**Kick-off: rotary screw air compressor with built-in dryer**

Workshops and small factories on 10 bar ask us for one cabinet that makes dry air. Today they buy a compressor and a dryer, pipe them together and lose the floor space. We will build an oil-injected rotary screw air compressor, air-cooled, with the dryer inside.

**Volume and cost:** 800 a year, at a works cost of no more than 11,000 euros.

**Air**
- At least 4.5 m³/min delivered at 10 bar gauge.
- Pressure dew point of 7 °C or lower.
- Outlet G1 1/4 female, ISO 228, for the customer's pipe.

**Place and duty**
- Continuous full load indoors, at 5 to 40 °C. Humidity is up to 70% at 30 °C, and no water may collect in the oil.
- No more than 1600 × 1000 × 1750 mm (length, width, height), over everything that sticks out.
- No more than 750 kg without oil. It is moved by fork truck, with forks up to 160 × 60 mm.
- Under 80 dB(A) at 1 m, so that people can work beside it without ear protection.

**Supply:** 400 V, 50 Hz, three-phase, no more than 80 A, starting included. The site provides a lockable main switch.

**Service:** oil, oil filter, oil separator and air filter are changed from the front.

**Rules:** EN 1012-1, EN 60204-1 and the Pressure Equipment Directive.

**Shop and suppliers:** we have sheet metal, welding, machining, grinding, coating and assembly in house. Outside we can call on foundries for sand, investment and die casting, forges, gear cutters, heat treaters, metal spinners, plastic and rubber moulders, extruders, foam converters, printed-part bureaus, electronics assemblers and the usual component trade.

**Design reasoning**

## What the air demand asks for

At 10 bar, screw compressors take about 7.5 kW per m³/min. So 4.5 m³/min needs 34 kW, and I take the next standard motor, 37 kW. At 3000 rpm that is 118 Nm.

If 15% leaks back, 4.5 m³/min delivered means 5.3 swept. The pressure parts must bear 11.5 bar, where the safety valve lifts.

## Choices that the limits settle

| Choice | Option | At the brief's limits | Result |
|---|---|---|---|
| Dryer type | Heatless adsorption | Purges about 15%: 5.0 m³/min becomes 4.3 | Loses |
| | Refrigerant | Takes no air | **Chosen** |
| Dryer's place | Beside the compressor | 1368 + 450 = 1818 mm long | Loses |
| | Above the airend | 1368 mm long | **Chosen** |
| Start | Cage motor, star-delta | About 7 × 68 / 3 = 159 A | Loses |
| | Magnet motor on a converter | 68 A at full load | **Chosen** |
| Drive | Direct, 3000 rpm | 1.76 litres a turn: male rotor about 137 mm | Loses: larger castings |
| | Belt | Needs tensioning and replacement | Loses |
| | Helical gears, 55:33 | 5000 rpm, male rotor 120 mm | **Chosen** |
| Oil separator | Element inside the vessel | Lid over 265 mm carries 63 kN | Loses |
| | Spin-on can on a manifold | Neck joint carries 6.4 kN | **Chosen** |

The magnet motor also fits frame 160, where a cage motor of 37 kW needs frame 200.

## Rotors, and the gaps that decide delivery

The male rotor has five lobes and the female six; both are 180 mm long. They sweep about 1.18 litres a turn, so 5.9 m³/min at 5000 rpm. At 85% that delivers 5.0, an estimate still to be tested.

The gaps are 0.055 mm at the tips and 0.06 mm at the discharge end. No chain of machined lengths holds 0.06 mm, so a shim behind each discharge roller bearing is ground to measurement. Roller bearings carry the radial load and angular contact pairs the thrust. The pairs' outer rings are free on their diameter, so they cannot fight the rollers.

Two dowels locate the joint at each end of the rotor housing, with their holes placed within 0.035 mm.

## Taking the oil out, and keeping water out of it

The mixture enters the vessel tangentially and swirls round a hanging tube before it can rise. The shell is 273 mm across with a 4 mm wall: 1.15 × 136.5 / 4 = 39 MPa, against a cold yield of 355. Heads, openings, welds and pressure cycles are harder on it, and have to be worked out before release.

A cast manifold on the neck carries the separator and oil filter cans, the minimum pressure valve and the thermostat. The valve's spring presses with 228 N on a 26 mm seal, so it opens at 4.3 bar. Until then the vessel keeps the pressure that drives the oil; there is no oil pump.

Air of 30 °C and 70% humidity, compressed to 10 bar, has a dew point of about 71 °C. The thermostat sends no oil to the cooler below 75 °C.

## Loading, idling and stopping

A 50 mm air piston opens the intake. The poppet floats on the piston's stem, so it is also the check valve when the flow stops. To idle, air under the piston shuts the poppet, and the vessel blows off through a 3 mm hole.

The stop button and both door switches act through a safety relay, which removes the converter's torque and cuts the contactor coils.

## Cooling air and noise

A 500 mm fan draws air through a washable mat at one end and pressurises the cabinet. The air leaves through the cooler, under a 476 × 505 mm roof opening. With an estimated 6000 m³/h, 37 kW warms air of 40 °C by 37,000 / (1.13 × 1005 × 1.67) = 20 K; the losses of motor and converter come on top.

A foam-faced baffle keeps the motor's warm air from its own cowl and from the compressor's intake. The dryer has its own air way, closed to the skins by foam collars. Other foam linings are 20 mm thick, and the drive stands on three rubber mounts.

## A cabinet without a separate frame

The cost aim rules out a welded frame with panels hung on it. The end panels' edges are folded into posts, and two rails join them. The base is one folded 4 mm plate with fork slots.

The dryer rests on a ledge on the end panel and on a rail over two posts. Both posts stand in front of the drive: with one behind it, taking the drive out would mean propping up the dryer, which could fall on the fitter. The dryer weighs an estimated 68 kg, and the rail takes about 320 N of that, 193 mm behind the nearer post. That bends the rail with 62 Nm, or 25 MPa, and pulls on the front post's bolts with 62 / 0.17 = 365 N.

## Pieces at 800 a year

| Pieces | Material | Process | What it asks of the shape |
|---|---|---|---|
| Base | S235, 4 mm | Laser, folding, powder | Corner reliefs |
| Panels, roof, doors | DC01, 1.5 mm | Laser, folding, powder | Flanges end 3.5 mm from folded corners |
| Airend and gear castings | Cast iron | Sand casting, machining | Draft, 3 mm of stock |
| Intake body, manifold | Aluminium A356 | Sand casting, machining | Cores, spot faces |
| Rotors | 42CrMo4 | Turning, five-axis milling, nitriding, grinding | Run-outs for the wheel |
| Gears, seal sleeve | 16MnCr5 | Turning, case hardening, bore grinding; gears hobbed | Room for the hob |
| Vessel | P355 | Rolled shell, spun heads, welding | One wall thickness |
| Poppet, pistons, threaded caps | Brass | Turning | Round shapes |
| Linings, collars | Foam | Cutting from sheet | Flat outlines |
| Controller housing | ABS | Injection moulding | Draft, even walls |

Sand casting, spinning and laser cutting need little tooling, which suits this volume.

**Bought:** motor, converter, switchgear, fans, cooler, condensing unit, dryer exchanger, water separator, bearings, seals, filters, hoses, valves, hinges and latches.

## Order of assembly

1. Build the drive with its airend and intake valve, and bolt it to the base.
2. Add air filter, vessel, dryer stand, baffle and manifold.
3. Fit the cubicle walls, fan, end panels and cooler.
4. Slide in the dryer from the rear, brazed on the bench; then add the rails.
5. Connect hoses; fit switchgear and converter.
6. Close with roof, doors, rear panel and intake mat.

## Check against the brief

| Target | Verdict |
|---|---|
| 4.5 m³/min at 10 bar | To be tested; estimate 5.0 |
| Dew point 7 °C | To be tested; exchanger rated for 5 m³/min, but at no stated inlet temperature. Its supplier must confirm it, with the condensing unit, for a 40 °C room |
| G1 1/4 outlet | Met: socket tapped G1 1/4 female, ISO 228 |
| Continuous load at 5 to 40 °C | To be tested at both ends; the life of the airend's bearings isn't shown, and must be calculated first |
| No water in the oil | To be tested; thermostat 4 K above the dew point at 10 bar, 1 K at 11.5 |
| 1600 × 1000 × 1750 mm | Met: 1368 × 875 × 1560, over gland, outlet and stop button |
| 750 kg | Met by estimate: the pieces add up to about 650 kg |
| Forks 160 × 60 mm | Met: slots 190 wide, 94 clear |
| 80 dB(A) | To be tested |
| 80 A | Running met: 68 + 4 = 72 A; start to be tested. Missed if the dryer restarts at full load: its 21 A at 230 V are 12 A from the mains, so up to 68 + 2 + 12 = 82 A. The controller must start it before the main motor, and slow the motor for a restart. It can't see the dryer's 25 bar cut-out, so that must stay open until it is reset by hand. None of this is in the model yet |
| Service from the front | To be tested; all four lie behind the service door. With the oil filter off, the separator rises 41 mm off its standpipe and comes out forward. The hot oil hose comes down about 35 mm to the left of that way, seen from the front; a wider loop would cross in front of the can. The cool oil hose all but touches the raised can's shoulder, and may have to be held aside |
| Standards | To be assessed |
| 11,000 euros | Not costed; the frameless cabinet, spin-on cans and bought units serve it |

**Weak spots**
- The isolator is inside the cubicle, so the machine depends on the site's main switch.
- It needs about a metre free above, and air at the rear for the dryer; buyers still have to be asked for that room.
- Hotter and wetter air than the brief's can condense in the oil.
- The intake spring gives 40 N against about 30 N of weight and friction. This stays open until the friction is measured; if it is higher, the spring must be stiffer.
- Rotors are measured and paired, so they are replaced as a pair.

design.py (build123d, millimetres) builds the pieces and their assembly, and ends with product, the parts list, where each made piece names the folder of its shop programs. Its other words: bodies: what moves as one, the first standing still; joins: how the copies of a body hold; joints: a tree, each at 0 in the pose drawn; stops: copies that meet at the end of a range; loops: pins that close a linkage; couples: gears, screws, belts and cables; springs: their two ends; order: each copy with the way it comes from, and how far; show: about six seconds of the product at work; along: threaded on before the wire is fixed; yearly: how many are made in a year; spec: the ratings, loads, sizes and flows of such a product; drives: what moves each axis; tools: tool points with their payload; harnesses: wires and cables with their ends, holds and runs, cut to length; fills: oil, gas, sand, potting or vacuum in a vessel, not drawn; tolerances: datums, sizes and fits that matter, by piece. Part 1 of 8:

FILE: design.py
"""Oil-injected rotary screw air compressor, 37 kW, 10 bar, gear driven, with a built-in refrigerant dryer.

The rear panel faces -y, the doors +y, the cooling air intake +x.
Cabinet and dryer pieces have their origin on the floor under the middle of the base, the drive's castings at the
middle of the motor flange, and round pieces on their own axis.
"""

import cmath
import math
from functools import cache
from itertools import accumulate, pairwise
from typing import NamedTuple

from build123d import *


RIGHT, LEFT, FRONT, REAR, UP, DOWN = (1, 0, 0), (-1, 0, 0), (0, 1, 0), (0, -1, 0), (0, 0, 1), (0, 0, -1)
CUT = Mode.SUBTRACT
CENTRE = (0, 0)


def seat(point, out=UP, toward=None):
    """A place whose z points along out and whose x points toward."""
    return Plane(origin=point, z_dir=out, x_dir=toward).location


def polar(radius, degrees, centre=CENTRE):
    return centre[0] + radius * math.cos(math.radians(degrees)), centre[1] + radius * math.sin(math.radians(degrees))


def corners(u, v, centre=CENTRE):
    return [(centre[0] + i * u, centre[1] + j * v) for i in (-1, 1) for j in (-1, 1)]


def spread(count, pitch):
    return [(k - (count - 1) / 2) * pitch for k in range(count)]


# ---- Standard threads: major diameter, pitch
G18, G14, G38, G12 = (9.73, 0.907), (13.16, 1.337), (16.66, 1.337), (20.96, 1.814)  # ISO 228
G1, G114 = (33.25, 2.309), (41.91, 2.309)
M4, M5, M6, M8, M10, M12, M16 = (4, 0.7), (5, 0.8), (6, 1), (8, 1.25), (10, 1.5), (12, 1.75), (16, 2)
M12F, M16F, M22F, M25F, M30F, M35F, M36F, M39F, M40F, M50F = [(d, 1.5) for d in (12, 16, 22, 25, 30, 35, 36, 39, 40, 50)]
UNF1 = (25.4, 2.117)  # 1-12 UNF, for the spin-on oil filter

# ---- Castings: draft, machining stock, inside radius, depth of a spot face
DRAFT, STOCK, BLEND, SPOT = 1.5, 3, 3, 2

# ---- Cabinet
LENGTH, WIDTH, HEIGHT = 1290, 830, 1560
HALF_L, HALF_W = LENGTH / 2, WIDTH / 2
SHEET, BASE_SHEET, FOAM, BAFFLE_FOAM = 1.5, 4, 20, 10  # the sheets' cut edges are broken by brushing in the flat; drawn square
RELIEF = 2 * SHEET + 0.5  # a flange ends so far from a folded corner
DECK_Z, EAVE_Z = 127, 1534
SKIN_PLAY = 1  # a side, for coat and folding, where roof and rear panel wrap over the frame
SKIN_X, SKIN_Y = HALF_L + SKIN_PLAY, HALF_W + SKIN_PLAY
END_X = HALF_L - SHEET  # outer faces of the end panels
WALL_X = END_X - SHEET
REAR_Y, FRONT_Y, TOP_Z = SHEET - HALF_W, 393, HEIGHT - SHEET  # the frame that the skins lie on
POST, LIP, EDGE = 30, 25, 20
LIP_X = END_X - POST
BASE_FOOT, BASE_LIP = 52, 27
FORK_XS, FORK_W, FORK_TOP = (-222, 150), 190, 98
STIFFENER_XS = (-330, 180)
RAIL_Z = 1488
ROOF_X0, ROOF_X1, ROOF_Y0, ROOF_Y1 = 112, 588, -325, 180  # the cooling air outlet
PANEL_Z0, PANEL_Z1 = DECK_Z + 3, EAVE_Z - 2
VENT_CENTRE, VENT_HOLE, VENT_PITCH, VENT_COUNT = (-408, 874), (28, 19.5, 7), (33.5, 25), (12, 12)
PARTITION_X, PARTITION_Y, PARTITION_SPARE_AT, CUBICLE_X = 138, 215, (204, 740), 183
CUBICLE_Y = PARTITION_Y + SHEET
INNER_Y = -390  # rear edge of baffle and fan box
ROOF_STUD_ATS = [(side * (END_X - 16), y) for side in (1, -1) for y in (-350, 270)]
PANEL_STUD_ATS = ((END_X - 15, 1241), (0, 1508), (15 - END_X, 1241))
PANEL_PIN_ATS = ((END_X - 15, 200), (15 - END_X, 200))  # the rear panel's foot snaps into two rubber bushes
PANEL_AWAY = 1400
STUD_GRIP, STUD_COLLAR_T, STUD_WASHER_T, STUD_SQUEEZE = 3.35, 0.6, 2, 0.4  # the grip takes two coated sheets, and a rubber washer under the head their scatter
INTERLOCK_XS, INTERLOCK_Y, INTERLOCK_H = (270, -270), FRONT_Y - 13, 20
OUTLET_AT, OUTLET_INNER_X, OUTLET_HOLES = (-310, 1385), -585, [polar(36, 30 + 60 * k) for k in range(6)]
OUTLET_NOSE, OUTLET_HEXAGON = 28, (50, 16)  # outside the panel, for the fitter's counter-spanner: across flats, high
DOUBLER, DOUBLER_T = (260, 300), 4  # welded into the panel's corner behind the outlet
DOUBLER_X = DOUBLER_T - WALL_X
DRAIN_ATS = ((-365, 185), (-330, 215))

# ---- Intake mat and its wire grid
MAT_Y0, MAT_Y1, MAT_Z0, MAT_Z1, MAT = -385, 325, 540, 1440, 15
WIRE, WELD_SET = 4, 0.04
WIRE_BEND = 1.5 * WIRE
GRID_HOOK_YS, GRID_PLAIN_YS = (-355, -63, 189), (-380, -315, -189, 63, 315)
GRID_END_ZS = (MAT_Z0 - WIRE / 2, MAT_Z1 + WIRE / 2)  # the uprights wrap round the mat
GRID_HOLE_ZS = (GRID_END_ZS[0] - 0.5, GRID_END_ZS[1] + 0.5)
HOOK_L, HOOK_KINK = 4, 20  # the hooks' ends behind the end panel
GRID_ZS = [MAT_Z0 + 15 + 87 * k for k in range(11)]
GRID_X = END_X + MAT  # the uprights press into the mat

# ---- Doors
HINGE_X, HINGE_Y, HINGE_ZS, HINGE_LEAF, HINGE_HOLE = END_X + 6, FRONT_Y + 1, (405, 1255), 6, (11.7, 15)
LATCH_XS, LATCH_Z, KEEPER_T = (230, 113), 1260, 3
# one key turns each latch's tongue, and by a crank drops a rod behind a keeper at the door's foot
TONGUE_Y, TONGUE_T, CRANK = FRONT_Y - SHEET - 0.05, 3, 14
ROD_XS, ROD_W, ROD_T, ROD_PLAY, ROD_PIN = (LATCH_XS[0] + CRANK, LATCH_XS[1] - CRANK), 16, 4, 0.2, (7, 11, 2.7)  # the pin's shoulder, and its head across and high
ROD_RAMP, ROD_TIP_Z, ROD_CATCH_Z, ROD_KEEPER_T, ROD_KEEPER_HOLES = (16, 20), 165, 188, 2, 96  # the ramp's length and angle
DOOR_HAT, DOOR_HAT_ZS = (50, 13, 78), (165, 1235)  # closed stiffeners on the doors' skins: crown, depth, over the brims
HAT_Y, HAT_XS = HALF_W - SHEET - DOOR_HAT[1], {"Cubicle door": ROD_XS[:1], "Service door": (ROD_XS[1], -270)}
ROD_GUIDE, ROD_GUIDE_HOLES, ROD_GUIDE_Z = (42, 16, 8), 30, 260
CONTROLLER_AT, STOP_AT = (416, 1262), (416, 1060)
LOUVRE_ATS, LOUVRE_HOLE, CUBICLE_FAN_AT = ((508, 298), (508, 556)), 113, (532, 298)
DISPLAY_AT = (2, 32)
BEZEL, BEZEL_H, BEZEL_WALL = (255, 213, 6), 12, 2.5  # width, height, corner
KEYPAD, KEYPAD_T, DISPLAY_WINDOW = (183, 150, 3), 0.5, (60, 42, 1)
BACK_FLANGE, BACK_BOX, BACK_DEPTH, BACK_WALL = (242, 198, 6), (206, 166, 7), 38, 2.5
BOARD, BOARD_T, BOARD_Z, BOARD_HOLES, PLUG_ROW_Y = (180, 140, 3), 1.6, -4, corners(82, 62), -56
PLUG_XS = {"J1": 4, "J2": -30, "J3": -62, "J4": 36, "J5": 64}  # supply, outputs, cubicle fan, sensors, converter
DISPLAY, DISPLAY_T = (72, 52, 1), 6
DISPLAY_Z, KEYPAD_Z = BEZEL_H - BEZEL_WALL - DISPLAY_T, BEZEL_H - KEYPAD_T
KEYPAD_TAIL_AT, TAIL_SOCKET_Y = (-50, 4), -32
STOP_TRAVEL = 5
SILL_Z, DOOR_SEAL_W = 160, 12

# ---- Cooling
FAN_AT, FAN_D, FAN_WALL_X, FAN_RING_X = (-87, 1104), 500, 477, 420
FAN_BOX_Z0, FAN_BOX_Z1 = 669, 1422
CUBICLE_VENTS = (((594, 724), 72, 21), ((506, 772), 40, 13))  # into the fan box: middle, width, slots
GUARD_X, GUARD_FOOT_R, FAN_SOCKET = 416, 287, (64, 0, -113)
SPACER_L, SPACER_THREAD = FAN_WALL_X - GUARD_X, 18
FAN_FEET = [polar(GUARD_FOOT_R, 45 + 90 * k, FAN_AT) for k in range(4)]
BAFFLE_X, BAFFLE_KNEE_Z, BAFFLE_ANGLE, BAFFLE_SLOPE = 331, 625, 24.5, 450
BAFFLE_KNEE = (BAFFLE_X, BAFFLE_KNEE_Z)
BAFFLE_TIP = polar(BAFFLE_SLOPE, 180 - BAFFLE_ANGLE, BAFFLE_KNEE)
BAFFLE_NOTCH = (215, 88, 110)  # along the slope, y, radius
SLOPE = Plane(origin=(BAFFLE_X, 0, BAFFLE_KNEE_Z), x_dir=FRONT, z_dir=Vector(LEFT).rotate(Axis.Y, BAFFLE_ANGLE))
COOLER_Z0, COOLER_Z1, COOLER_SEAL = 1468, 1530, (25, 40)
COOLER_Z = (COOLER_Z0 + COOLER_Z1) / 2
CORE_X0, CORE_Y0, CORE_Y1, TANK = 109, -325, 165, 44
TUBE_W, TUBE_PITCH, TUBES, AIR_TUBES = 6, 17, 29, 10
CORE_X1 = CORE_X0 + (TUBES - 1) * TUBE_PITCH + TUBE_W
COOLER_X0 = CORE_X0 - TANK
COOLER_AIR_IN, COOLER_OIL_PORTS, COOLER_OIL_Z = (87, -110), ((416, -347), (416, 187)), 1443
TRAP_AT, TRAP_HALF = (3, -300), 50  # the water separator
TAP_BOSS, CLIP_BOSS = (28, 10), (16, 24)  # welded under the cooler, for its transducer and its cable clips: across, high
CLIP_T, CLIP_EYE, CLIP_BORES = 2, (15, 6), {"Cable clip": 7.4, "Sensor clip": 5}  # two clips on each bolt hold the dryer's cables apart, and off the hot metal
CLIPS = [seat((COOLER_AIR_IN[0], y, COOLER_Z0 - CLIP_BOSS[1]), DOWN, way) for y, way in ((20, FRONT), (-215, FRONT), (-335, (1, 1, 0)))]
CLIP_PLACES = {"Cable clip": CLIPS, "Sensor clip": [place * Pos(0, 0, CLIP_T) * Rot(0, 0, 180) for place in CLIPS]}

# ---- Drive, from the middle of the motor's flange (IEC 160 B5)
MOTOR_X, MOTOR_Y, MOTOR_Z = -158, -170, 358
FLANGE_D, SPIGOT_D, FLANGE_CIRCLE, FLANGE_T, SHAFT_D, SHAFT_L = 350, 250, 300, 14, 42, 110
MOTOR_RPM, MOTOR_TORQUE = 3000, 118  # a magnet rotor on the converter gives 37 kW in this frame; a cage rotor would need frame 200 L
COWL_D, COWL_X0, COWL_X1 = 330, 373, 540
PACK_D, PACK_X0, PACK_X1 = 150, 115, 360  # the magnet rotor
TERMINAL_BOX_X, TERMINAL_ENTRY, MOTOR_EARTH_AT = 164, (86, 190), (233, -162, 0)
THERMISTOR_X, ELBOW_REACH, ELBOW_THREAD = TERMINAL_BOX_X - 42, 56, 12
TERMINAL_BOARD_Y, TERMINAL_BOARD_PITCH = -38, 22
MOUNT_H, MOUNT_HOLES = 32, 90
MOUNT_TOP = DECK_Z + MOUNT_H - MOTOR_Z
MOTOR_FOOT, MOTOR_FOOT_Z, GEAR_FEET = (238, 0), -160, ((-42, -120), (-42, 120))
POST_D, POST_H = 40, MOTOR_FOOT_Z - MOUNT_TOP
MOUNT_ATS = [(MOTOR_X + x, MOTOR_Y + y) for x, y in (*GEAR_FEET, MOTOR_FOOT)]
MODULE, HELIX, WHEEL_TEETH, PINION_TEETH, GEAR_W, BACKLASH = 2, 15, 55, 33, 30, 0.16
GEAR_DISTANCE = MODULE * (WHEEL_TEETH + PINION_TEETH) / 2 / math.cos(math.radians(HELIX))
GEAR_ANGLE, GEAR_X, WHEEL_HUB, PINION_SEAT = 135, -SHAFT_L, 46, 30
GEAR_FACE_X, GEAR_WALL_X, GEAR_FLANGE_T, GEAR_FOOT_T, FOOT_SEAT_Y = -117, -57, 18, 16, 107
SPIGOT_BORE, SPIGOT_RECESS, SHAFT_SEAL, SHAFT_HOLE = SPIGOT_D + 0.04, 5.5, (50, 72, 8), 60
WHEEL_KEY, PINION_KEY = (12, 8, 40), (8, 7, 28)  # DIN 6885 A
WHEEL_KEY_X, PINION_KEY_X, HUB_KEYWAY, KEYWAY_R = GEAR_X + 3, GEAR_X - 2, 3.3, 0.6
MALE_LOBES, FEMALE_LOBES, ROTOR_DISTANCE, ROTOR_L, WRAP = 5, 6, 85, 180, 300
MALE_R, MALE_ROOT_R = 60, 37  # 1.18 litres a turn: 5.9 m3/min swept, for 5 delivered
FEMALE_R, MALE_PITCH_R = ROTOR_DISTANCE - MALE_ROOT_R, ROTOR_DISTANCE * MALE_LOBES / (MALE_LOBES + FEMALE_LOBES)
LEAD_R, TIP_R, ROOT_FILLET = 24, 4, 2  # arcs of the asymmetric male lobe; the last also rounds the female lobe's corner
LOBE_GAP, BORE_GAP, END_GAP, SUCTION_GAP = 0.05, 0.03, 0.06, 0.3  # the tips clear the bores by BORE_GAP and half of LOBE_GAP; the rotors are measured and paired
MALE_AT = polar(GEAR_DISTANCE, GEAR_ANGLE)
FEMALE_AT = (MALE_AT[0] + ROTOR_DISTANCE, MALE_AT[1])
DISCHARGE_X, DISCHARGE_WALL, BEARING_W = -320, 18, 17
MALE_BEARING, FEMALE_BEARING = (35, 72), (25, 62)  # NU207 and 7207; NU305 and 7305
BEARING_FIT = 0.015  # interference on journals (m5) and in bores (M6)
MALE_COLLAR, FEMALE_COLLAR, SHIM = 42, 32, 3  # measured and ground before the thrust pairs go on: the shims set END_GAP, the spacers COVER_NIP
THRUST_RELIEF, SEAT_LEAD, COVER_NIP = 2, 0.5, 0.02  # the thrust bearings' outer rings are free on their diameter, and stand proud under the cover
MALE_LOCK, FEMALE_LOCK = (52, 8, 6), (38, 7, 5)  # KM7 and KM5: outside, width, tab of the MB washer
LOCK_T, TAB_SLOT = 1.25, 2.5
RETAINER_AT = (MALE_AT[0] + 45, MALE_AT[1])  # one washer holds both suction bearings
CIRCLIP_GROOVE, CIRCLIP_T = 23.9, 1.2  # DIN 471 for 25
CASING_X = DISCHARGE_X - DISCHARGE_WALL - 3 * BEARING_W - SHIM
SUCTION_BEARING_X, SUCTION_X, BEARING_SEAT_X = GEAR_FACE_X - BEARING_W, DISCHARGE_X + ROTOR_L + SUCTION_GAP, DISCHARGE_X - DISCHARGE_WALL
CASING_FLANGE_T, CASING_THREAD, COVER_T, COVER_OIL_WAY = 17, 26, 10, (8, 5)
SUCTION_HOLES, LIFTING_EYE = (62, 52), (-269, 150)
AIREND_FLANGE = [(-161, 20, 25), (-161, 95, 25), (-110, 160, 25), (62, 160, 25), (111, 95, 25), (111, 20, 25), (84, -92, 25), (20, -134, 25), (-95, -134, 25), (-143, -62, 25)]
DISCHARGE_FLANGE = [(-158, 48, 14), (-158, 82, 14), (-112, 148, 14), (-20, 165, 14), (63, 137, 14), (102, 80, 14), (102, 48, 14), (70, -3, 14), (22, -55, 14), (-72, -55, 14), (-121, -11, 14)]
GEAR_ROOM = [(-118, 40, 45), (-118, 116, 48), (68, 116, 44), (72, 30, 45), (72, -72, 62), (-60, -72, 62)]
GEAR_CASE = [(-128, 37, 55), (-128, 126, 58), (78, 126, 54), (82, 30, 55), (82, -82, 72), (-66, -82, 72)]
AIREND_BOLTS = ((-147, 70), (-128, -55), (-35, -118), (68, -78), (97, 70), (-108, 137), (60, 137))
HEAD_SEAT, HEAD_SEAT_WAYS = (80, 10), (180, 190, 270, 335, 0, 140, 42)  # a cutter's sweep behind the flange, and the way out from each bolt
HEAD_SEATS = [polar(HEAD_SEAT[0] / 2 - 9, way, at) for at, way in zip(AIREND_BOLTS, HEAD_SEAT_WAYS)]
CASING_BOLTS = (*[polar(80, a, MALE_AT) for a in (120, 180, 230)], *[polar(68, a, FEMALE_AT) for a in (60, 0, -55)], (-20, 149), (-61, -32), (25, -32))
COVER_BOLTS = (*[polar(47, a, MALE_AT) for a in (80, 180, 280)], *[polar(42, a, FEMALE_AT) for a in (90, 0, 270)])
CASING_DOWELS, GEAR_DOWELS = (polar(77, 150, MALE_AT), polar(65, 30, FEMALE_AT)), ((-147, 25), (97, 25))
DOWEL_TIGHT, DOWEL_FREE, DOWEL_DEPTH, DOWEL_POSITION = 7.98, 8.02, 15, 0.035
DISCHARGE_WINDOW, WINDOW_DEPTH = [(-29.5, 58, 3.2), (-37.5, 55, 3.2), (-38, 36, 4), (-30, 8, 4), (-6, 8, 4), (6.5, 54, 3.2), (-1.5, 57, 3.2), (-13.5, 25, 1.5)], 12  # its tongue shuts off the suction side
DISCHARGE_DUCT_Z, INLET_PORT_XS, INLET_PORT_ENDS = 6, (-147, -126), (268, -60)  # the port's ends, about the male and the female rotor
GEAR_DRAIN_AT, GEAR_DRAIN_D, GEAR_DRAIN_WAY, GEAR_SUMP_Y, GEAR_RISER_X = (-60, -68), 8, (8, 9), -20, -156
WEEP_AT, WEEP_D, WEEP_ZS = (-26, 0), 6, (-137.5, -117)  # in the bell behind the shaft seal
BEARING_DRAIN_AT, BEARING_DRAIN_D, BEARING_SUMP_Z = (MALE_AT[0] + 45, MALE_AT[1] + 25), 10, MALE_AT[1] - 22
COVER_OIL_WAYS = (((MALE_AT[0] + 8, BEARING_SUMP_Z), (FEMALE_AT[0] - 4, BEARING_SUMP_Z)), ((BEARING_DRAIN_AT[0], BEARING_SUMP_Z), BEARING_DRAIN_AT))
OIL_GALLERY_AT, GALLERY_D, GALLERY_STEP_X, INJECTION_X, JET_ANGLE = (-75, -10), 13, -197, -225, 55
JET_D, JET_Z, GEAR_JET_D, BEARING_JET_D = 13, GEAR_X + GEAR_W / 2 - GEAR_FACE_X, 1, 1.2  # 1.5 and 2.1 l/min
JET_GALLERY_D, JET_BORE, JET_SPIGOT, JET_FLANGE, JET_ARM = 8.8, 9, 8, (14, 5), 12  # the jet's reamed seat; its flange, wide and thick, and the place of the screw that aims it
FEMALE_JET_AT, FEED_WAY = (39, -17), (4, 2)  # a groove in the casing's joint face leads from the gallery to this jet
CASING_SPOTS = (20, 15)  # the seats of the casing's two oil plugs; the second lies in the middle of its flange
FEED_WAY_ENDS = ((OIL_GALLERY_AT[0], FEMALE_JET_AT[1]), FEMALE_JET_AT)
OIL_PORT, DISCHARGE_PORT = (-286, -105, -66), (-360, -18, -55)
OIL_PLUGS = ((OIL_PORT[0], OIL_GALLERY_AT[0], -84), (INJECTION_X, OIL_GALLERY_AT[0], -28), (DISCHARGE_X - 11, OIL_GALLERY_AT[0], -44),
             (DISCHARGE_X - (CASING_FLANGE_T + SPOT) / 2, FEMALE_JET_AT[0], -28), (GEAR_RISER_X, GEAR_DRAIN_AT[0], -80))
ROTOR_OIL_PORTS = (  # place, way out, thread, passage, its depth, spot face
    (OIL_PORT, REAR, G38, 11, 34, 27),
    (OIL_PLUGS[0], DOWN, G18, 8, OIL_GALLERY_AT[1] - OIL_PLUGS[0][2], 15),  # up to the gallery
    (OIL_PLUGS[1], DOWN, G18, 5, 40, 15),  # injection into the male bore
    (OIL_PLUGS[4], DOWN, G18, 8.8, 86, 15),  # the filling flutes draw the gear case's oil up it; its plug drains the case
)
INTAKE_AT, INTAKE_PAD_Z = (-177, -25), 162
POPPET_SEAT_Z, POPPET_LIFT, INLET_Z, INLET_Y, CYLINDER_Z, INTAKE_H = 30, 15, 66, 82, 112, 152
PISTON_Z, GUIDE_Z, PISTON_SEAL_Z = CYLINDER_Z + 28, CYLINDER_Z - 14, -2
CYLINDER_D, THROAT_D, SEAT_D, STEM_D, GUIDE_D = 50, 54, 68, 12, 16
SPRING_SEAT_D, SPRING_SEAT_Z = 30, CYLINDER_Z - 4  # sunk into the cylinder's floor
POPPET_T, POPPET_BOSS, STEM_THREAD, INTAKE_CAP_T = 6, 14, 10, 5
STEM_Z, STEM_HEAD_L, STEM_HEAD = POPPET_SEAT_Z - POPPET_T, 17, (19, 4)  # the head's sleeve; its hexagon across flats, high
STEM_L = PISTON_Z - STEM_Z
PIN_HOLES = [(0, -12), (0, 12)]  # for a pin spanner, in the piston
SOLENOID_Y, SOLENOID_PORT_ZS = -50, (88, 146)
UNION_AT, UNION_ZS = (-13, SOLENOID_Y - 25), (108, 124)  # between the solenoid valve and its strainer
PILOT_HOLES = [(-10, CYLINDER_Z + 3), (-10, PISTON_Z + 4.5), (-10, 69)]  # control air to shut and to open, scavenged oil
PILOT_SEAL, PILOT_RECESS = (5, 1.5), (8.1, 1.15)  # an O-ring round each of these ways, and its recess in the valve's foot
SOLENOID_FOOT, SOLENOID_BOLTS = 9, [(-22, z) for z in (72, 100, SOLENOID_PORT_ZS[1])]
OIL_RETURN_AT, OIL_RETURN_D, OIL_RETURN_SPOT = (PILOT_HOLES[2][0], -34), 6.5, 10  # takes that oil down to a spot face level with the seat
BLOW_OFF_AT, BLOW_OFF_D = (0, 18.5), 3  # in the cylinder's floor: vents the vessel from 10 bar in 27 s

# ---- Air filter
FILTER_X, FILTER_Z, FILTER_Y0, FILTER_L, FILTER_D, FILTER_STUB = -370, 570, 10, 340, 180, 30
FILTER_FOOT_Y, FILTER_FOOT_Z, FILTER_BRIDGE = 230, 470, seat((-60, 0, -10), REAR, (1, 0, 2))
SNORKEL_Y, SNORKEL_X0, SNORKEL_X1, SNORKEL_D = 50, -272, 360, 60

# ---- Separator vessel, and the manifold on its neck
VESSEL_X, VESSEL_Y, VESSEL_D, VESSEL_WALL = -20, 235, 273, 4
VESSEL_R = VESSEL_D / 2
SHELL_Z0, SHELL_Z1, HEAD_H, NECK_H = 335, 697, 62, 26  # head and neck meet at the neck's rim
NECK_Z = SHELL_Z1 + HEAD_H + NECK_H
NECK_D, NECK_SEAT_R, NECK_BORE, SHROUD = 130, 64, 70, (114.3, 3, 190)
CROWN_R, KNUCKLE_R, CROWN_FLAT = VESSEL_D + VESSEL_WALL, 32, 38  # outside radii of the heads, to DIN 28011, and of their flat
CROWN_Z = HEAD_H - math.sqrt(CROWN_R ** 2 - NECK_SEAT_R ** 2)  # the crown's centre, from the head's rim
HEAD_TOP = CROWN_Z + math.sqrt(CROWN_R ** 2 - CROWN_FLAT ** 2)
BOSSES = {"Inlet pipe": (50, 105, G1), "Filler boss": (45, 36, G1), "Small boss": (32, 20, G12), "Sensor boss": (22, 30, G14)}  # outside, length, port
LEG_ANGLES, LEG_T, LEG_BOLT_R = (45, 165, 285), 5, 168
VESSEL_INLET = (-150, -95, 640)  # tangential
FILLER, SIGHT = (55, 536), (95, 488)  # angle, height
VESSEL_TAP, COOLER_TAP = polar(81, 10), (116, 187)  # for the pressure transducers
SEPARATOR_Y, OIL_FILTER_Y, CAN_Z = -90, 65, 75
SPIGOT_THREAD, SPIGOT_DEPTH, SPIGOT_KEY, CAN_THREAD = 13.5, 17, 14, 16
FEED_GROOVES = ((SEPARATOR_Y, 26, 46, 8), (OIL_FILTER_Y, 16.5, 30, 6))  # under each can: y, radii, depth; the oil filter's gasket is 62 x 71
SCAVENGE_HOLES, SCAVENGE_X, NOZZLE_DEPTH = [(0, -14.3), (0, 14.3)], -15.5, 12
VALVE_Z, VALVE_SEAT_Y, VALVE_OUT_Y, VALVE_END_Y, VALVE_LIFT = 50, -140, -160, -205, 7  # minimum pressure valve
VALVE_SEAT_D, VALVE_BORE, SHUTTER_T, SHUTTER_STEM_D, CAP_REACH, CAP_THREAD = 23, 32, 5, 7.92, 14.5, 17
RING_LEAD, RING_LEAD_ANGLE = 2.5, 20  # ISO 3601-2: the lead-in for each cap's O-ring, its edges rounded by hand
SHUTTER_BEAD_R, POPPET_BEAD_R, BEAD_GROOVE, BEAD_PROUD = 13, 29, (3, 1.6), 0.4  # the rubber faces of both check valves, squeezed by 20% when the metal rim seats
CHECK_SPRING_YS, VALVE_SPRING_YS = (VALVE_SEAT_Y - 9, VALVE_SEAT_Y - 28), (VALVE_SEAT_Y - 31, VALVE_END_Y - 4)
VALVE_CAP_HEAD, THERMOSTAT_CAP_HEAD = (50, 15), (36, 8)  # across flats, high
CAP_CROWN, CAP_VENT_AT, SPRING_PLATE_T = 6, (0, 9), 3
THERMOSTAT_Z, THERMOSTAT_Y0, THERMOSTAT_Y1, SLEEVE_Y, SLEEVE_D, SLEEVE_L = 21, 56, 145, 99, 25, 23
THERMOSTAT_LIFT, THERMOSTAT_TRAVEL = 14, 20  # it starts at 75 C, above the dew point of humid air at 10 bar, and has its lift at 90; the wax grows 3 more up to the trip at 115
DIP_Y, DIP_L, DIP_TUBE, DIP_THREAD, DIP_BORE = 16, 440, (28, 16), 14, 14  # the tube rings at 110 Hz, above the male rotor's 82
DIP_HOLE_Z = DIP_L - 15
BYPASS_AT, OIL_RISER_AT = (0, OIL_FILTER_Y + 25), (23.5, OIL_FILTER_Y)
AIR_OUT_PORT, SAFETY_PORT = (50, VALVE_OUT_Y, VALVE_Z), (35, -36, 43)
OIL_BACK_PORT, OIL_HOT_PORT, OIL_OUT_PORT = (52, OIL_FILTER_Y, 48), (52, 115, THERMOSTAT_Z), (-62, OIL_FILTER_Y, 48)
PILOT_PORTS = ((-72, -120, VALVE_Z), (-72, SEPARATOR_Y, 42))  # control air, scavenge
SPRINGS = {  # wire, outside, active coils, free length, fitted length
    "Intake spring": (2, 29, 4.5, 54, PISTON_Z - SPRING_SEAT_Z),  # 40 N, against 30 of weight and friction; 68 N and 640 MPa at full lift
    "Valve spring": (3, 22, 6, 49, VALVE_SPRING_YS[0] - VALVE_SPRING_YS[1]),  # 228 N as the bead lifts: the valve opens at 4.3 bar
    "Check spring": (0.5, 5, 14, 30, CHECK_SPRING_YS[0] - CHECK_SPRING_YS[1]),
    "Thermostat spring": (2, 21, 7, 54.5, SLEEVE_Y - THERMOSTAT_Y0),
    "Poppet spring": (1, 17, 9, 43, STEM_HEAD_L),  # 3 N on the seat with the stem down, against 1.7 of weight
}

# ---- Dryer
DRYER_X0, DRYER_X1, DRYER_Y0, DRYER_Y1, DRYER_Z0, DRYER_Z1, DRYER_FLOOR = -625, -175, -250, 340, 712, 1480, 2
DRYER_DECK = DRYER_Z0 + DRYER_FLOOR
STAND_X, STAND_YS, STAND_TUBE, STAND_RAIL_H, STAND_WALL, STAND_FOOT = -207, (195, 365), 40, 30, 2, 5  # no post behind the drive
DUCT_X0, DUCT_X1, DUCT_Z0, DUCT_Z1 = -598, -204, 739, 1042
DUCT_MOUTH_Y, COLLAR_T = -395, 25  # foam collars close the dryer's air way to the skins, squeezed by 26 and 32%
DUCT_COLLAR = (DUCT_X0 - 13, DUCT_X1 + 16, DRYER_Z0 - 10, DUCT_Z1 + 16)
EXHAUST_W = 290
DRYER_IN, DRYER_OUT, DRYER_DRAIN, DRAIN_DROP_Y = (-565, 1260), (-565, 1108), (-576, 1068), -300
EXHAUST_AT, HOOD_SEAM_Z, HOOD_LIP_Z = (150, 900), 1410, 1440
HATCH_SEAM_Y = 288  # the service hatch wraps round the corner as far as this
HATCH_X0, HATCH_Z0, HATCH_Z1, HATCH_LAP = -570, 742, 1468, 30
DRYER_PLUG_AT, DRYER_SPARE_AT = (-302, 1355), (-254, 1442)
EXCHANGER_X0, EXCHANGER_X1, EXCHANGER_Y1, EXCHANGER_Z0, EXCHANGER_Z1 = -606, -466, -50, 1048, 1370
CONDENSER_X0, CONDENSER_X1, CONDENSER_Y0, CONDENSER_Y1, CONDENSER_Z1 = -590, -216, -232, -182, 1035
DRYER_FAN_AT, HERMETIC_AT, HERMETIC_Z1 = (-403, 885), (-400, 150), 975
HERMETIC_BOX_AT, HERMETIC_BOX, HERMETIC_SOCKET_Z = (-288, 150, 845), (56, 70, 90), 900  # start relay and terminals
PRESSURE_SWITCH_ATS, PRESSURE_SWITCH_H = [(x, -207, CONDENSER_Z1) for x in (-395, -435)], 42  # cut-out at 25 bar, and the fan's
DEW_POINT_PORT = (EXCHANGER_X1, -100, 1330)
SOCKET = 10  # depth of a brazed socket
HOT_GAS_AT, SUCTION_AT, BYPASS_Z, BYPASS_H = (-360, 150), (-440, 150), 1060, 50
CHARGING_AT = (-400, 190)  # the compressor's process stub
BYPASS_OUTS = ((-360, 135), (-360, 165))
CONDENSER_IN, CONDENSER_OUT, DRIER_Z, DRIER_H = (-360, -207), (-260, -207), 1120, 120
EXCHANGER_LIQUID, EXCHANGER_BYPASS, EXCHANGER_SUCTION = (-495, -207), (-495, -110), (-570, -85)
PIPE_WALL, PIPE_BEND = 1, 3  # bends in diameters
PIPES = {  # diameter, first socket, height of the bridge, second socket
    "Hot gas pipe": (8, (*BYPASS_OUTS[0], BYPASS_Z + BYPASS_H), 1170, (*CONDENSER_IN, CONDENSER_Z1)),
    "Bypass pipe": (8, (*BYPASS_OUTS[1], BYPASS_Z + BYPASS_H), 1420, (*EXCHANGER_BYPASS, EXCHANGER_Z1)),
    "Liquid pipe": (6, (*CONDENSER_OUT, DRIER_Z + DRIER_H), 1410, (*EXCHANGER_LIQUID, EXCHANGER_Z1)),
    "Suction pipe": (12, (*SUCTION_AT, HERMETIC_Z1), 1440, (*EXCHANGER_SUCTION, EXCHANGER_Z1)),
}

# ---- Cubicle
PLATE_X0, PLATE_X1, PLATE_Z0, PLATE_Z1, PLATE_T, PLATE_SPACER = 212, 610, 860, 1450, 3, (16, 6.4, 12)
PLATE_Y = CUBICLE_Y + PLATE_SPACER[2] + PLATE_T
PLATE_STUDS, PLATE_STUD_L = [(x, z) for x in (250, 590) for z in (PLATE_Z0 + 12, PLATE_Z1 - 12)] + [(250, 1020), (334, 1206), (494, 1206)], 25
DIN_X1, DIN_ZS, DIN_LS, DIN_HOLE = 606, (1320, 1140, 975), (205, 365, 365), 25
DUCT_W, DUCT_WALL, DUCT_SLOT, DUCT_PITCH, DUCT_HOLE, DUCT_HS = 25, 1.5, 10, 20, 25, {"Wire duct": 80, "Upright duct": 40}
DUCT_L, DUCT_X, DUCT_ZS, UPRIGHT_X, LOOM_Z = 250, 364, (1410, 1230, 1050), 225, 892
DUCT_Y = PLATE_Y + 24  # where the wires lie
DUCTS = {  # length, the middle of each, the way along it
    "Wire duct": (DUCT_L, [(DUCT_X, z) for z in DUCT_ZS], LEFT),
    "Upright duct": (DUCT_ZS[0] - DUCT_ZS[2] + DUCT_W, [(UPRIGHT_X, DUCT_ZS[1])], UP),
}
POWER_X, POWER_PITCH, POWER_LEVEL, TERMINAL_W, TERMINALS_X = 540, 26, 58, 6, 290


class Device(NamedTuple):
    size: tuple  # width, height, depth from the plate
    poles: int
    pitch: float
    level: float  # of its wire entries, over the plate
    entry: float
    handle: tuple = ()  # width, height, how far it stands out


SWITCHGEAR = {
    "Isolator": Device((78, 100, 80), 3, POWER_PITCH, POWER_LEVEL, 11),
    "Fuse holder": Device((88, 110, 100), 3, POWER_PITCH, POWER_LEVEL, 11, (64, 12, 10)),
    "Line contactor": Device((78, 120, 115), 3, POWER_PITCH, POWER_LEVEL, 11, (30, 14, 2)),
    "Earth terminal": Device((16, 70, 76), 1, 0, POWER_LEVEL, 11),
    "Earth bar": Device((24, 55, 48), 4, TERMINAL_W, 22, 4.5),
    "Fan breaker": Device((45, 90, 75), 3, 14, 25, 6, (24, 10, 8)),
    **dict.fromkeys(("Primary breaker", "Control breaker"), Device((36, 85, 70), 2, 18, 25, 6, (32, 6, 8))),
    "Secondary breaker": Device((18, 85, 70), 1, 0, 25, 6, (14, 6, 8)),
    "Small contactor": Device((45, 77, 85), 4, 10, 25, 5, (16, 10, 2)),
    "Safety relay": Device((45, 90, 100), 5, 7.5, 25, 4),
    "Power supply": Device((40, 90, 100), 4, 7.5, 25, 4),
    **{f"Terminal block {n}": Device((n * TERMINAL_W, 55, 48), n, TERMINAL_W, 22, 4.5) for n in (2, 3, 4, 5)},
    "End stop": Device((8, 46, 36), 0, 0, 22, 0),
}
TERMINALS = {"service switch": 4, "cubicle switch": 4, "solenoid": 2, "fan": 4, "dryer": 3, "torque off": 2, "controller": 5, "outputs": 5, "stop": 4}  # what each block serves: poles
DEVICES = {  # mark: piece, x, rail
    "Q1": ("Isolator", POWER_X, 0), "F1": ("Fuse holder", POWER_X, 1), "K1": ("Line contactor", POWER_X, 2),
    "PE1": ("Earth terminal", POWER_X + 49, 0), "PE2": ("Earth terminal", POWER_X + 49, 2), "PE3": ("Earth bar", 254, 1),
    "G1": ("Power supply", 433, 0), "K4": ("Safety relay", 477, 0),
    "Q4": ("Secondary breaker", 275.5, 1), "K3": ("Small contactor", 307.5, 1), "K2": ("Small contactor", 353, 1),
    "Q3": ("Primary breaker", 394, 1), "Q5": ("Control breaker", 430.5, 1), "Q2": ("Fan breaker", 471.5, 1),
    **{f"X {use}": (f"Terminal block {n}", TERMINALS_X + TERMINAL_W * (total - n / 2) + 0.2 * k, 2) for k, ((use, n), total) in enumerate(zip(TERMINALS.items(), accumulate(TERMINALS.values())))},
    **{f"stop {k}": ("End stop", x, rail) for k, (x, rail) in enumerate(((408, 0), (DIN_X1 - 4, 0), (POWER_X + 49, 1), (TERMINALS_X - 5, 2), (DIN_X1 - 4, 2)))},
}
TAP_LEVEL, COIL_TERMINALS = 24, (22, 30)  # the second outlets of isolator and earth terminals, and the line contactor's coil
TRANSFORMER_AT, TRANSFORMER_TERMINALS = (320, 1315), Device((60, 110, 125), 4, 12, 117, 5)
TRANSFORMER_CORE, TRANSFORMER_COIL, TRANSFORMER_FOOT, TRANSFORMER_HOLES = (150, 80, 125), (98, 128, 73), 2.5, (61, 53)  # EI 150 with a stack of 80: 1100 VA at 1.4 T and 2.5 A/mm2
CONVERTER_AT, CONVERTER_SIZE, CONVERTER_LEVEL = (342, 545), (256, 510, 180), 125
CONVERTER_ENTRIES = {"line": (-72, 4, 22, 11), "thermistor": (2, 2, 5, 3), "motor": (64, 4, 22, 11)}  # in its underside: place, poles, pitch, entry
CONVERTER_SOCKET = (-90, 105)
EARTH_STUD_L, LUG_T, BEZEL_STUD_AT = 20, 2.5, (-89, -94)
EARTH_WASHER = (14, 6.4, 1.5)  # DIN 6796, drawn flat as tightened; the coat is masked under each lug
EARTH_STUDS = {  # strap end: the sheet that it is clinched into, its place with x along the wire
    "cubicle door": ("Cubicle door-1", seat((CONTROLLER_AT[0] - BEZEL_STUD_AT[0], HALF_W - SHEET, CONTROLLER_AT[1] + BEZEL_STUD_AT[1]), REAR, DOWN)),
    "partition": ("Partition-1", seat((595, CUBICLE_Y, 220), FRONT, DOWN)),
    "cubicle deck": ("Base-1", seat((595, 330, DECK_Z), UP, REAR)),
    "service door": ("Service door-1", seat((-570, HALF_W - SHEET, 300), REAR, DOWN)),
    "service deck": ("Base-1", seat((-560, 280, DECK_Z), UP, FRONT)),
    "main": ("Base-1", seat((560, 330, DECK_Z), UP, REAR)),
}
STUD_PIECES = {**dict.fromkeys(EARTH_STUDS, "Earth stud"), "service door": "Painted earth stud"}

# ---- Places of the modules
HOME = Location()
DRIVE = Pos(MOTOR_X, MOTOR_Y, MOTOR_Z)
INTAKE = DRIVE * Pos(*INTAKE_AT, INTAKE_PAD_Z)
MOTOR_ELBOW, ELBOW_MOUTH = DRIVE * seat((TERMINAL_BOX_X, *TERMINAL_ENTRY), FRONT, (4, 0, -1)), seat((ELBOW_REACH, 0, ELBOW_REACH), RIGHT, FRONT)
VESSEL = Pos(VESSEL_X, VESSEL_Y, 0)
MANIFOLD = VESSEL * Pos(0, 0, NECK_Z)
FILTER = Pos(FILTER_X, FILTER_Y0, FILTER_Z)
OUTLET = seat((DOUBLER_X, *OUTLET_AT), LEFT, DOWN)
FAN = seat((GUARD_X, *FAN_AT), RIGHT, FRONT)
FRONT_RAIL = Pos(0, REAR_Y + FRONT_Y, 0) * Rot(0, 0, 180)
HINGES = [Pos(side * HINGE_X, HINGE_Y, z) * Rot(0, 90 - 90 * side, 0) for side in (1, -1) for z in HINGE_ZS]
OIL_DRAIN = VESSEL * seat((0, 0, SHELL_Z0 - HEAD_TOP - 16), DOWN, FRONT)
DRAIN_VALVE_L, COIL_R, COIL_PITCH = 54, 65, 20
DRAIN_MOUTH = Pos((OIL_DRAIN * Pos(0, 0, DRAIN_VALVE_L)).position) * Rot(0, 0, 53)  # x along the drain hose
COIL = DRAIN_MOUTH * Pos(50, COIL_R, -29)  # it lies in a turn and a half under the vessel


def on_shaft(x, centre=CENTRE, turn=0):
    """On an axis of the drive, with z along +x."""
    return DRIVE * seat((x, *centre), RIGHT, FRONT) * Rot(0, 0, turn)


def on_door(x, z):
    """On the doors' outer face, with z outward and y up."""
    return seat((x, HALF_W, z), FRONT, LEFT)


def on_plate(x, z, along=LEFT):
    """On the mounting plate, with z toward the door and y up."""
    return seat((x, PLATE_Y, z), FRONT, along)


def on_rail(mark):
    _, x, rail = DEVICES[mark]
    return on_plate(x, DIN_ZS[rail])


def on_shell(angle, z, proud):
    return seat((*polar(VESSEL_R + proud, angle), z), (*polar(1, angle), 0), UP)


def discharge_bearing_x(k):
    """The roller bearing, and behind its shim the thrust pair."""
    return BEARING_SEAT_X - (k + 1) * BEARING_W - SHIM * (k > 0)


def in_valve(y):
    """On the axis of the minimum pressure valve, with z toward its cap."""
    return MANIFOLD * seat((0, y, VALVE_Z), REAR, UP)


CONTROLLER, STOP = on_door(*CONTROLLER_AT), on_door(*STOP_AT)
CONVERTER = seat((CONVERTER_AT[0], CUBICLE_Y, CONVERTER_AT[1]), FRONT, LEFT)
LATCHES = [on_door(LATCH_XS[0], LATCH_Z), on_door(LATCH_XS[1], LATCH_Z) * Rot(0, 0, 180)]
ROD_PINS = [seat((x, TONGUE_Y - TONGUE_T, LATCH_Z - CRANK), REAR, RIGHT) for x in ROD_XS]
FILLER_SEAT, SIGHT_SEAT = VESSEL * on_shell(*FILLER, 28), VESSEL * on_shell(*SIGHT, 10)
PANEL_STUDS = [seat((x, -HALF_W, z), REAR, RIGHT) for x, z in PANEL_STUD_ATS]
TRANSDUCERS = [VESSEL * Pos(*VESSEL_TAP, NECK_Z - 10), seat((*COOLER_TAP, COOLER_Z0 - TAP_BOSS[1]), DOWN, RIGHT)]
VALVE_CAP, THERMOSTAT_CAP = in_valve(VALVE_END_Y), MANIFOLD * seat((0, THERMOSTAT_Y1, THERMOSTAT_Z), FRONT, RIGHT)

# ---- O-rings: bore, cord, places
GROOVE_W, GROOVE_H, SLIDING_GROOVE_H = 4, 2.4, 2.6  # for a cord of 3
SLEEVE_RING_Z, PISTON_RING_Z = 52, 30
CAP_NECK = RING_LEAD + GROOVE_W  # from a cap's head to its thread
O_RINGS = {
    "Neck O-ring": (77, 3, MANIFOLD * Pos(0, 0, -GROOVE_H / 2)),
    "Intake flange O-ring": (85, 3, INTAKE * Pos(0, 0, GROOVE_H / 2)),
    "Intake piston O-ring": (44.5, 3, INTAKE * Pos(0, 0, PISTON_Z + PISTON_SEAL_Z)),
    "Intake cap O-ring": (56, 3, INTAKE * Pos(0, 0, INTAKE_H - GROOVE_H / 2)),
    "Valve piston O-ring": (26.5, 3, in_valve(VALVE_SEAT_Y - SHUTTER_T - PISTON_RING_Z)),
    "Valve cap O-ring": (33, 3, VALVE_CAP * Pos(0, 0, GROOVE_W / 2 - CAP_NECK)),
    "Thermostat cap O-ring": (27, 3, THERMOSTAT_CAP * Pos(0, 0, GROOVE_W / 2 - CAP_NECK)),
    "Sleeve O-ring": (41.5, 2, on_shaft(GEAR_X + WHEEL_HUB + SLEEVE_RING_Z)),
    "Solenoid O-ring": (*PILOT_SEAL, *[INTAKE * seat((x, SOLENOID_Y - PILOT_RECESS[1] / 2, z), REAR) for x, z in PILOT_HOLES]),
}

# ---- Cable glands
GLAND_THREAD_L = 8  # at least
GLAND_SIZES = {  # thread, flats, height, bore
    "Cable gland": (M50F, 60, 58, 32), "Motor gland": (M40F, 46, 40, 24.5), "Small gland": (M16F, 20, 24, 8), "Valve gland": (M12F, 15, 20, 5.9), "Sensor gland": (M12F, 15, 20, 5),
}
GLANDS = {  # cable: gland, the piece that it sits in, place
    "supply": ("Cable gland", "Intake end panel", seat((END_X, 323, 1482), RIGHT, UP)),
    "dryer supply": ("Small gland", "Dryer face", seat((-316, DRYER_Y0, 1394), REAR, UP)),
    "dryer signal": ("Sensor gland", "Dryer face", seat((-254, DRYER_Y0, 1426), REAR, UP)),
    "to motor": ("Motor gland", "Partition", seat((278, PARTITION_Y, 170), REAR, UP)),
    **{cable: (gland, "Partition", seat((200, PARTITION_Y, z), REAR, UP))
       for cable, gland, z in (("to fan", "Small gland", FAN_AT[1]), ("to dryer", "Small gland", 1400), ("to dew point", "Sensor gland", 1435), ("to solenoid", "Valve gland", 200), ("to airend", "Sensor gland", 170))},
    **{cable: ("Sensor gland", "Cubicle side", seat((CUBICLE_X, y, z), LEFT, UP))
       for cable, y, z in (("to vessel pressure", 250, LOOM_Z), ("to delivery pressure", 345, 1320), ("to service switch", 345, 1440))},
    "motor": ("Motor gland", "Motor", MOTOR_ELBOW * ELBOW_MOUTH),
    "to motor thermistor": ("Sensor gland", "Partition", seat((232, PARTITION_Y, 170), REAR, UP)),
    "motor thermistor": ("Sensor gland", "Motor", DRIVE * seat((THERMISTOR_X, *TERMINAL_ENTRY), FRONT, UP)),
}

# ---- Cable tie mounts: the sheet, the place with x along the cable, the bundle's diameter
MOUNT_HOLE, MOUNT_BARB, TIE_H, TRUNK_Y = 6.5, 0.5, 7, 300
INLINE_X, INLINE_PLUGS = -145, {"dryer plug": ("M12 power 3", -400, 1514), "dew point plug": ("M8 3", -400, 1498)}  # the dryer's two plug pairs, behind the rear rail: kind, y, z
SKINS = ("Cubicle door-1", "Intake end panel-1", "Top rail-1", "Top rail-2", "Dryer face-1", "Condenser-1")  # mounts are stuck on these, and pushed into the others

TIES = {
    **{f"trunk {k + 1}": ("Cubicle side-1", seat((CUBICLE_X + SHEET, TRUNK_Y, z), RIGHT, UP), d) for k, (z, d) in enumerate(((1300, 13), (1155, 14.5), (1010, 17.5)))},
    **{f"drop {k + 1}": ("Cubicle side-1", seat((CUBICLE_X + SHEET, TRUNK_Y, 790 - 130 * k), RIGHT, UP), 9) for k in range(5)},
    **{f"line {k + 1}": ("Partition-1", seat((POWER_X, CUBICLE_Y, 730 - 147 * k), FRONT, UP), 22) for k in range(4)},
    "thermistor": ("Base-1", seat((215, 50, DECK_Z), UP, (1, 2, 0)), 5),
    "temperature 1": ("Base-1", seat((40, -60, DECK_Z), UP, FRONT), 5),
    "temperature 2": ("Base-1", seat((-108, -305, DECK_Z), UP, (2, 1, 0)), 5),
    **{f"solenoid {k + 1}": ("Base-1", seat((-20 - 112 * k, 15, DECK_Z), UP, RIGHT), 6) for k in range(4)},
    "airend": ("Base-1", seat((118, 52, DECK_Z), UP, (1, 1, 0)), 5),
    "valve": ("Base-1", seat((98, 70, DECK_Z), UP, (1, 1, 0)), 6),
    **{f"rail {k + 1}": ("Top rail-1", seat((INLINE_X + x, REAR_Y + SHEET, z), FRONT, RIGHT), d) for k, (x, z, d) in enumerate(((95, 1514, 7.5), (-95, 1510, 10.5), (73, 1501, 5)))},
    **{f"dryer {k + 1}": ("Dryer face-1", seat((-310, DRYER_Y0 + SHEET, z), FRONT, UP), 7.5) for k, z in enumerate((1270, 1140))},
    "condenser": ("Condenser-1", seat((-300, -140, CONDENSER_Z1), UP, FRONT), 7.5),
    "shroud": ("Condenser-1", seat((-400, -134, CONDENSER_Z1), UP, (1, 2, 0)), 10),
    **{f"switch {k + 1}": ("Top rail-2", seat((x, INTERLOCK_Y, RAIL_Z), DOWN, RIGHT), 5) for k, x in enumerate((60, -40, -140))},
    **{f"plate {k + 1}": ("Mounting plate-1", on_plate(x, LOOM_Z), d) for k, (x, d) in enumerate(((246, 17), (392, 13), (550, 17)))},
    "end panel": ("Intake end panel-1", seat((WALL_X, 310, LOOM_Z), LEFT, FRONT), 20),
    "post": ("Intake end panel-1", seat((LIP_X, FRONT_Y - 14, 780), LEFT, UP), 20),
    "door": ("Cubicle door-1", seat((492, HALF_W - SHEET, 940), REAR, UP), 20),
    "controller": ("Cubicle door-1", seat((492, HALF_W - SHEET, 1060), REAR, UP), 16),
    **{f"cubicle fan {k + 1}": ("Cubicle door-1", seat((370, HALF_W - SHEET, 1060 - 149 * k), REAR, UP), 6) for k in range(5)},
}
DRYER_TIES = ("dryer 1", "dryer 2", "condenser", "rail 2")
MOUNT_PIECES = {key: "Adhesive mount" if host in SKINS else {"Base-1": "Deck tie mount", "Mounting plate-1": "Plate tie mount"}.get(host, "Tie mount") for key, (host, *_) in TIES.items()}


# ---- Hose ends and tube fittings. They stand on their port, z outward, and turn toward x.
# A hose end is an adapter, a swivel nut and a tail that is crimped on the bench; it is drawn and fitted as one piece
class End(NamedTuple):
    thread: tuple
    flats: float
    tube: float
    bore: float
    hose: float
    ferrule: float  # its length
    grams: float
    path: tuple  # (x, z) after the port
    bend: float = 0


ENDS = {
    "Air hose elbow": End(G1, 41, 28, 22, 36, 52, 640, ((0, 85), (90, 85)), 32),
    "Air hose long elbow": End(G1, 41, 28, 22, 36, 60, 750, ((0, 120), (120, 120)), 50),
    "Air hose end": End(G1, 41, 28, 22, 36, 46, 330, ((0, 65),)),
    "Oil hose elbow": End(G12, 27, 18, 14, 28, 50, 280, ((0, 75), (95, 75)), 32),
    "Injection elbow": End(G38, 22, 15, 11, 22, 42, 150, ((0, 40), (82, 40)), 20),
    "Discharge bend": End(G1, 41, 32, 26, 45, 75, 980, ((0, 82), (158, 82), (158, -72)), 60),
    "Discharge elbow": End(G1, 41, 32, 26, 45, 70, 600, ((0, 85), (114, 85)), 40),
    **dict.fromkeys(("Pilot fitting", "Black pilot fitting", "Red pilot fitting", "Non-return fitting"), End(G18, 14, 10, 5, 8, 16, 22, ((0, 26),))),
    "Oil drain elbow": End(G12, 27, 14, 10, 16, 24, 110, ((0, 29), (48, 29)), 16),
    "Oil drain end": End(G14, 17, 12, 8, 16, 24, 45, ((0, 34),)),
    "Drain fitting": End(G14, 17, 12, 7, 10, 16, 32, ((0, 26),)),
    "Drain elbow": End(G14, 17, 12, 7, 10, 14, 70, ((0, DRYER_Y0 - DRAIN_DROP_Y), (24, DRYER_Y0 - DRAIN_DROP_Y)), 8),
}
TRAP_DRAIN_Z = 1284
PORTS = {  # port: the fitting in it, its place
    "trap out": ("Air hose elbow", seat((TRAP_AT[0], TRAP_AT[1] + TRAP_HALF, COOLER_Z), FRONT, DOWN)),
    "dryer in": ("Air hose elbow", seat((DRYER_IN[0], DRYER_Y0, DRYER_IN[1]), REAR, RIGHT)),
    "dryer out": ("Air hose elbow", seat((DRYER_OUT[0], DRYER_Y0, DRYER_OUT[1]), REAR, RIGHT)),
    "valve out": ("Air hose long elbow", MANIFOLD * seat(AIR_OUT_PORT, RIGHT, UP)),
    "cooler air": ("Air hose end", seat((*COOLER_AIR_IN, COOLER_Z0), DOWN, RIGHT)),
    "outlet": ("Air hose end", seat((OUTLET_INNER_X, *OUTLET_AT), RIGHT, UP)),
    "cooler oil out": ("Oil hose elbow", seat((*COOLER_OIL_PORTS[0], COOLER_OIL_Z), DOWN, LEFT)),
    "cooler oil in": ("Oil hose elbow", seat((*COOLER_OIL_PORTS[1], COOLER_OIL_Z), DOWN, LEFT) * Rot(0, 0, -10)),  # leads its hose round the partition's edge
    "oil back": ("Oil hose elbow", MANIFOLD * seat(OIL_BACK_PORT, RIGHT, UP)),
    "oil hot": ("Oil hose elbow", MANIFOLD * seat(OIL_HOT_PORT, RIGHT, UP)),
    "oil out": ("Injection elbow", MANIFOLD * seat(OIL_OUT_PORT, LEFT, REAR) * Rot(0, 0, -15)),
    "injection": ("Injection elbow", DRIVE * seat(OIL_PORT, REAR, RIGHT) * Rot(0, 0, -8)),
    "discharge": ("Discharge bend", DRIVE * seat(DISCHARGE_PORT, DOWN, (*polar(1, 265), 0))),
    "vessel in": ("Discharge elbow", VESSEL * seat(VESSEL_INLET, LEFT, REAR) * Rot(0, 0, 8)),
    "control from": ("Red pilot fitting", MANIFOLD * seat(PILOT_PORTS[0], LEFT, UP)),
    "scavenge from": ("Pilot fitting", MANIFOLD * seat(PILOT_PORTS[1], LEFT, UP)),
    "control to": ("Black pilot fitting", INTAKE * seat((0, UNION_AT[1], SOLENOID_PORT_ZS[1]), RIGHT, UP)),
    "scavenge to": ("Non-return fitting", INTAKE * seat((0, UNION_AT[1], SOLENOID_PORT_ZS[0]), RIGHT, UP)),  # keeps the stopped airend's oil out of the separator; its ball is left out
    "trap drain": ("Drain fitting", seat((*TRAP_AT, TRAP_DRAIN_Z), DOWN, RIGHT)),
    "dryer drain": ("Drain elbow", seat((DRYER_DRAIN[0], DRYER_Y0, DRYER_DRAIN[1]), REAR, DOWN)),
    "dryer drain out": ("Drain fitting", seat((-WALL_X, *DRAIN_ATS[0]), RIGHT, UP)),
    "trap drain out": ("Drain fitting", seat((-WALL_X, *DRAIN_ATS[1]), RIGHT, UP)),
    "oil drain": ("Oil drain elbow", DRAIN_MOUTH * seat((0, 0, 0), DOWN, RIGHT)),
    "oil drain end": ("Oil drain end", COIL * seat((-36, COIL_R, -1.5 * COIL_PITCH), RIGHT, FRONT)),
}
SENSOR_BOSS = (72, -30, 82)  # on the discharge bend
SENSOR, DEW_POINT_SENSOR, SENSOR_L = PORTS["discharge"][1] * seat(SENSOR_BOSS, REAR), seat(DEW_POINT_PORT, RIGHT), 60
TUBE_TIE, TIED_TUBES = Pos(-142, -245, 640) * Rot(0, 0, 222) * Rot(0, 9, 0), {"Trap drain tube": 5, "Scavenge tube": -4}  # x along the tubes; their heights in it
IN_TIE = {name: [(TUBE_TIE * Pos(x, 0, z)).position for x in (-3, 3)] for name, z in TIED_TUBES.items()}
TUBE_LEAD, PILOT_BEND_R = 5, 45  # a tube leaves its collet straight; the pilot tubes then turn to the rear, and no bend is under R40
PILOT_BEND = [Pos(0, *polar(PILOT_BEND_R, angle, (-PILOT_BEND_R, ENDS["Pilot fitting"].path[-1][1] + TUBE_LEAD))) for angle in (30, 60, 90)]
IN_BEND = {key: [(PORTS[key][1] * place).position for place in PILOT_BEND] for key in ("control from", "scavenge from")}
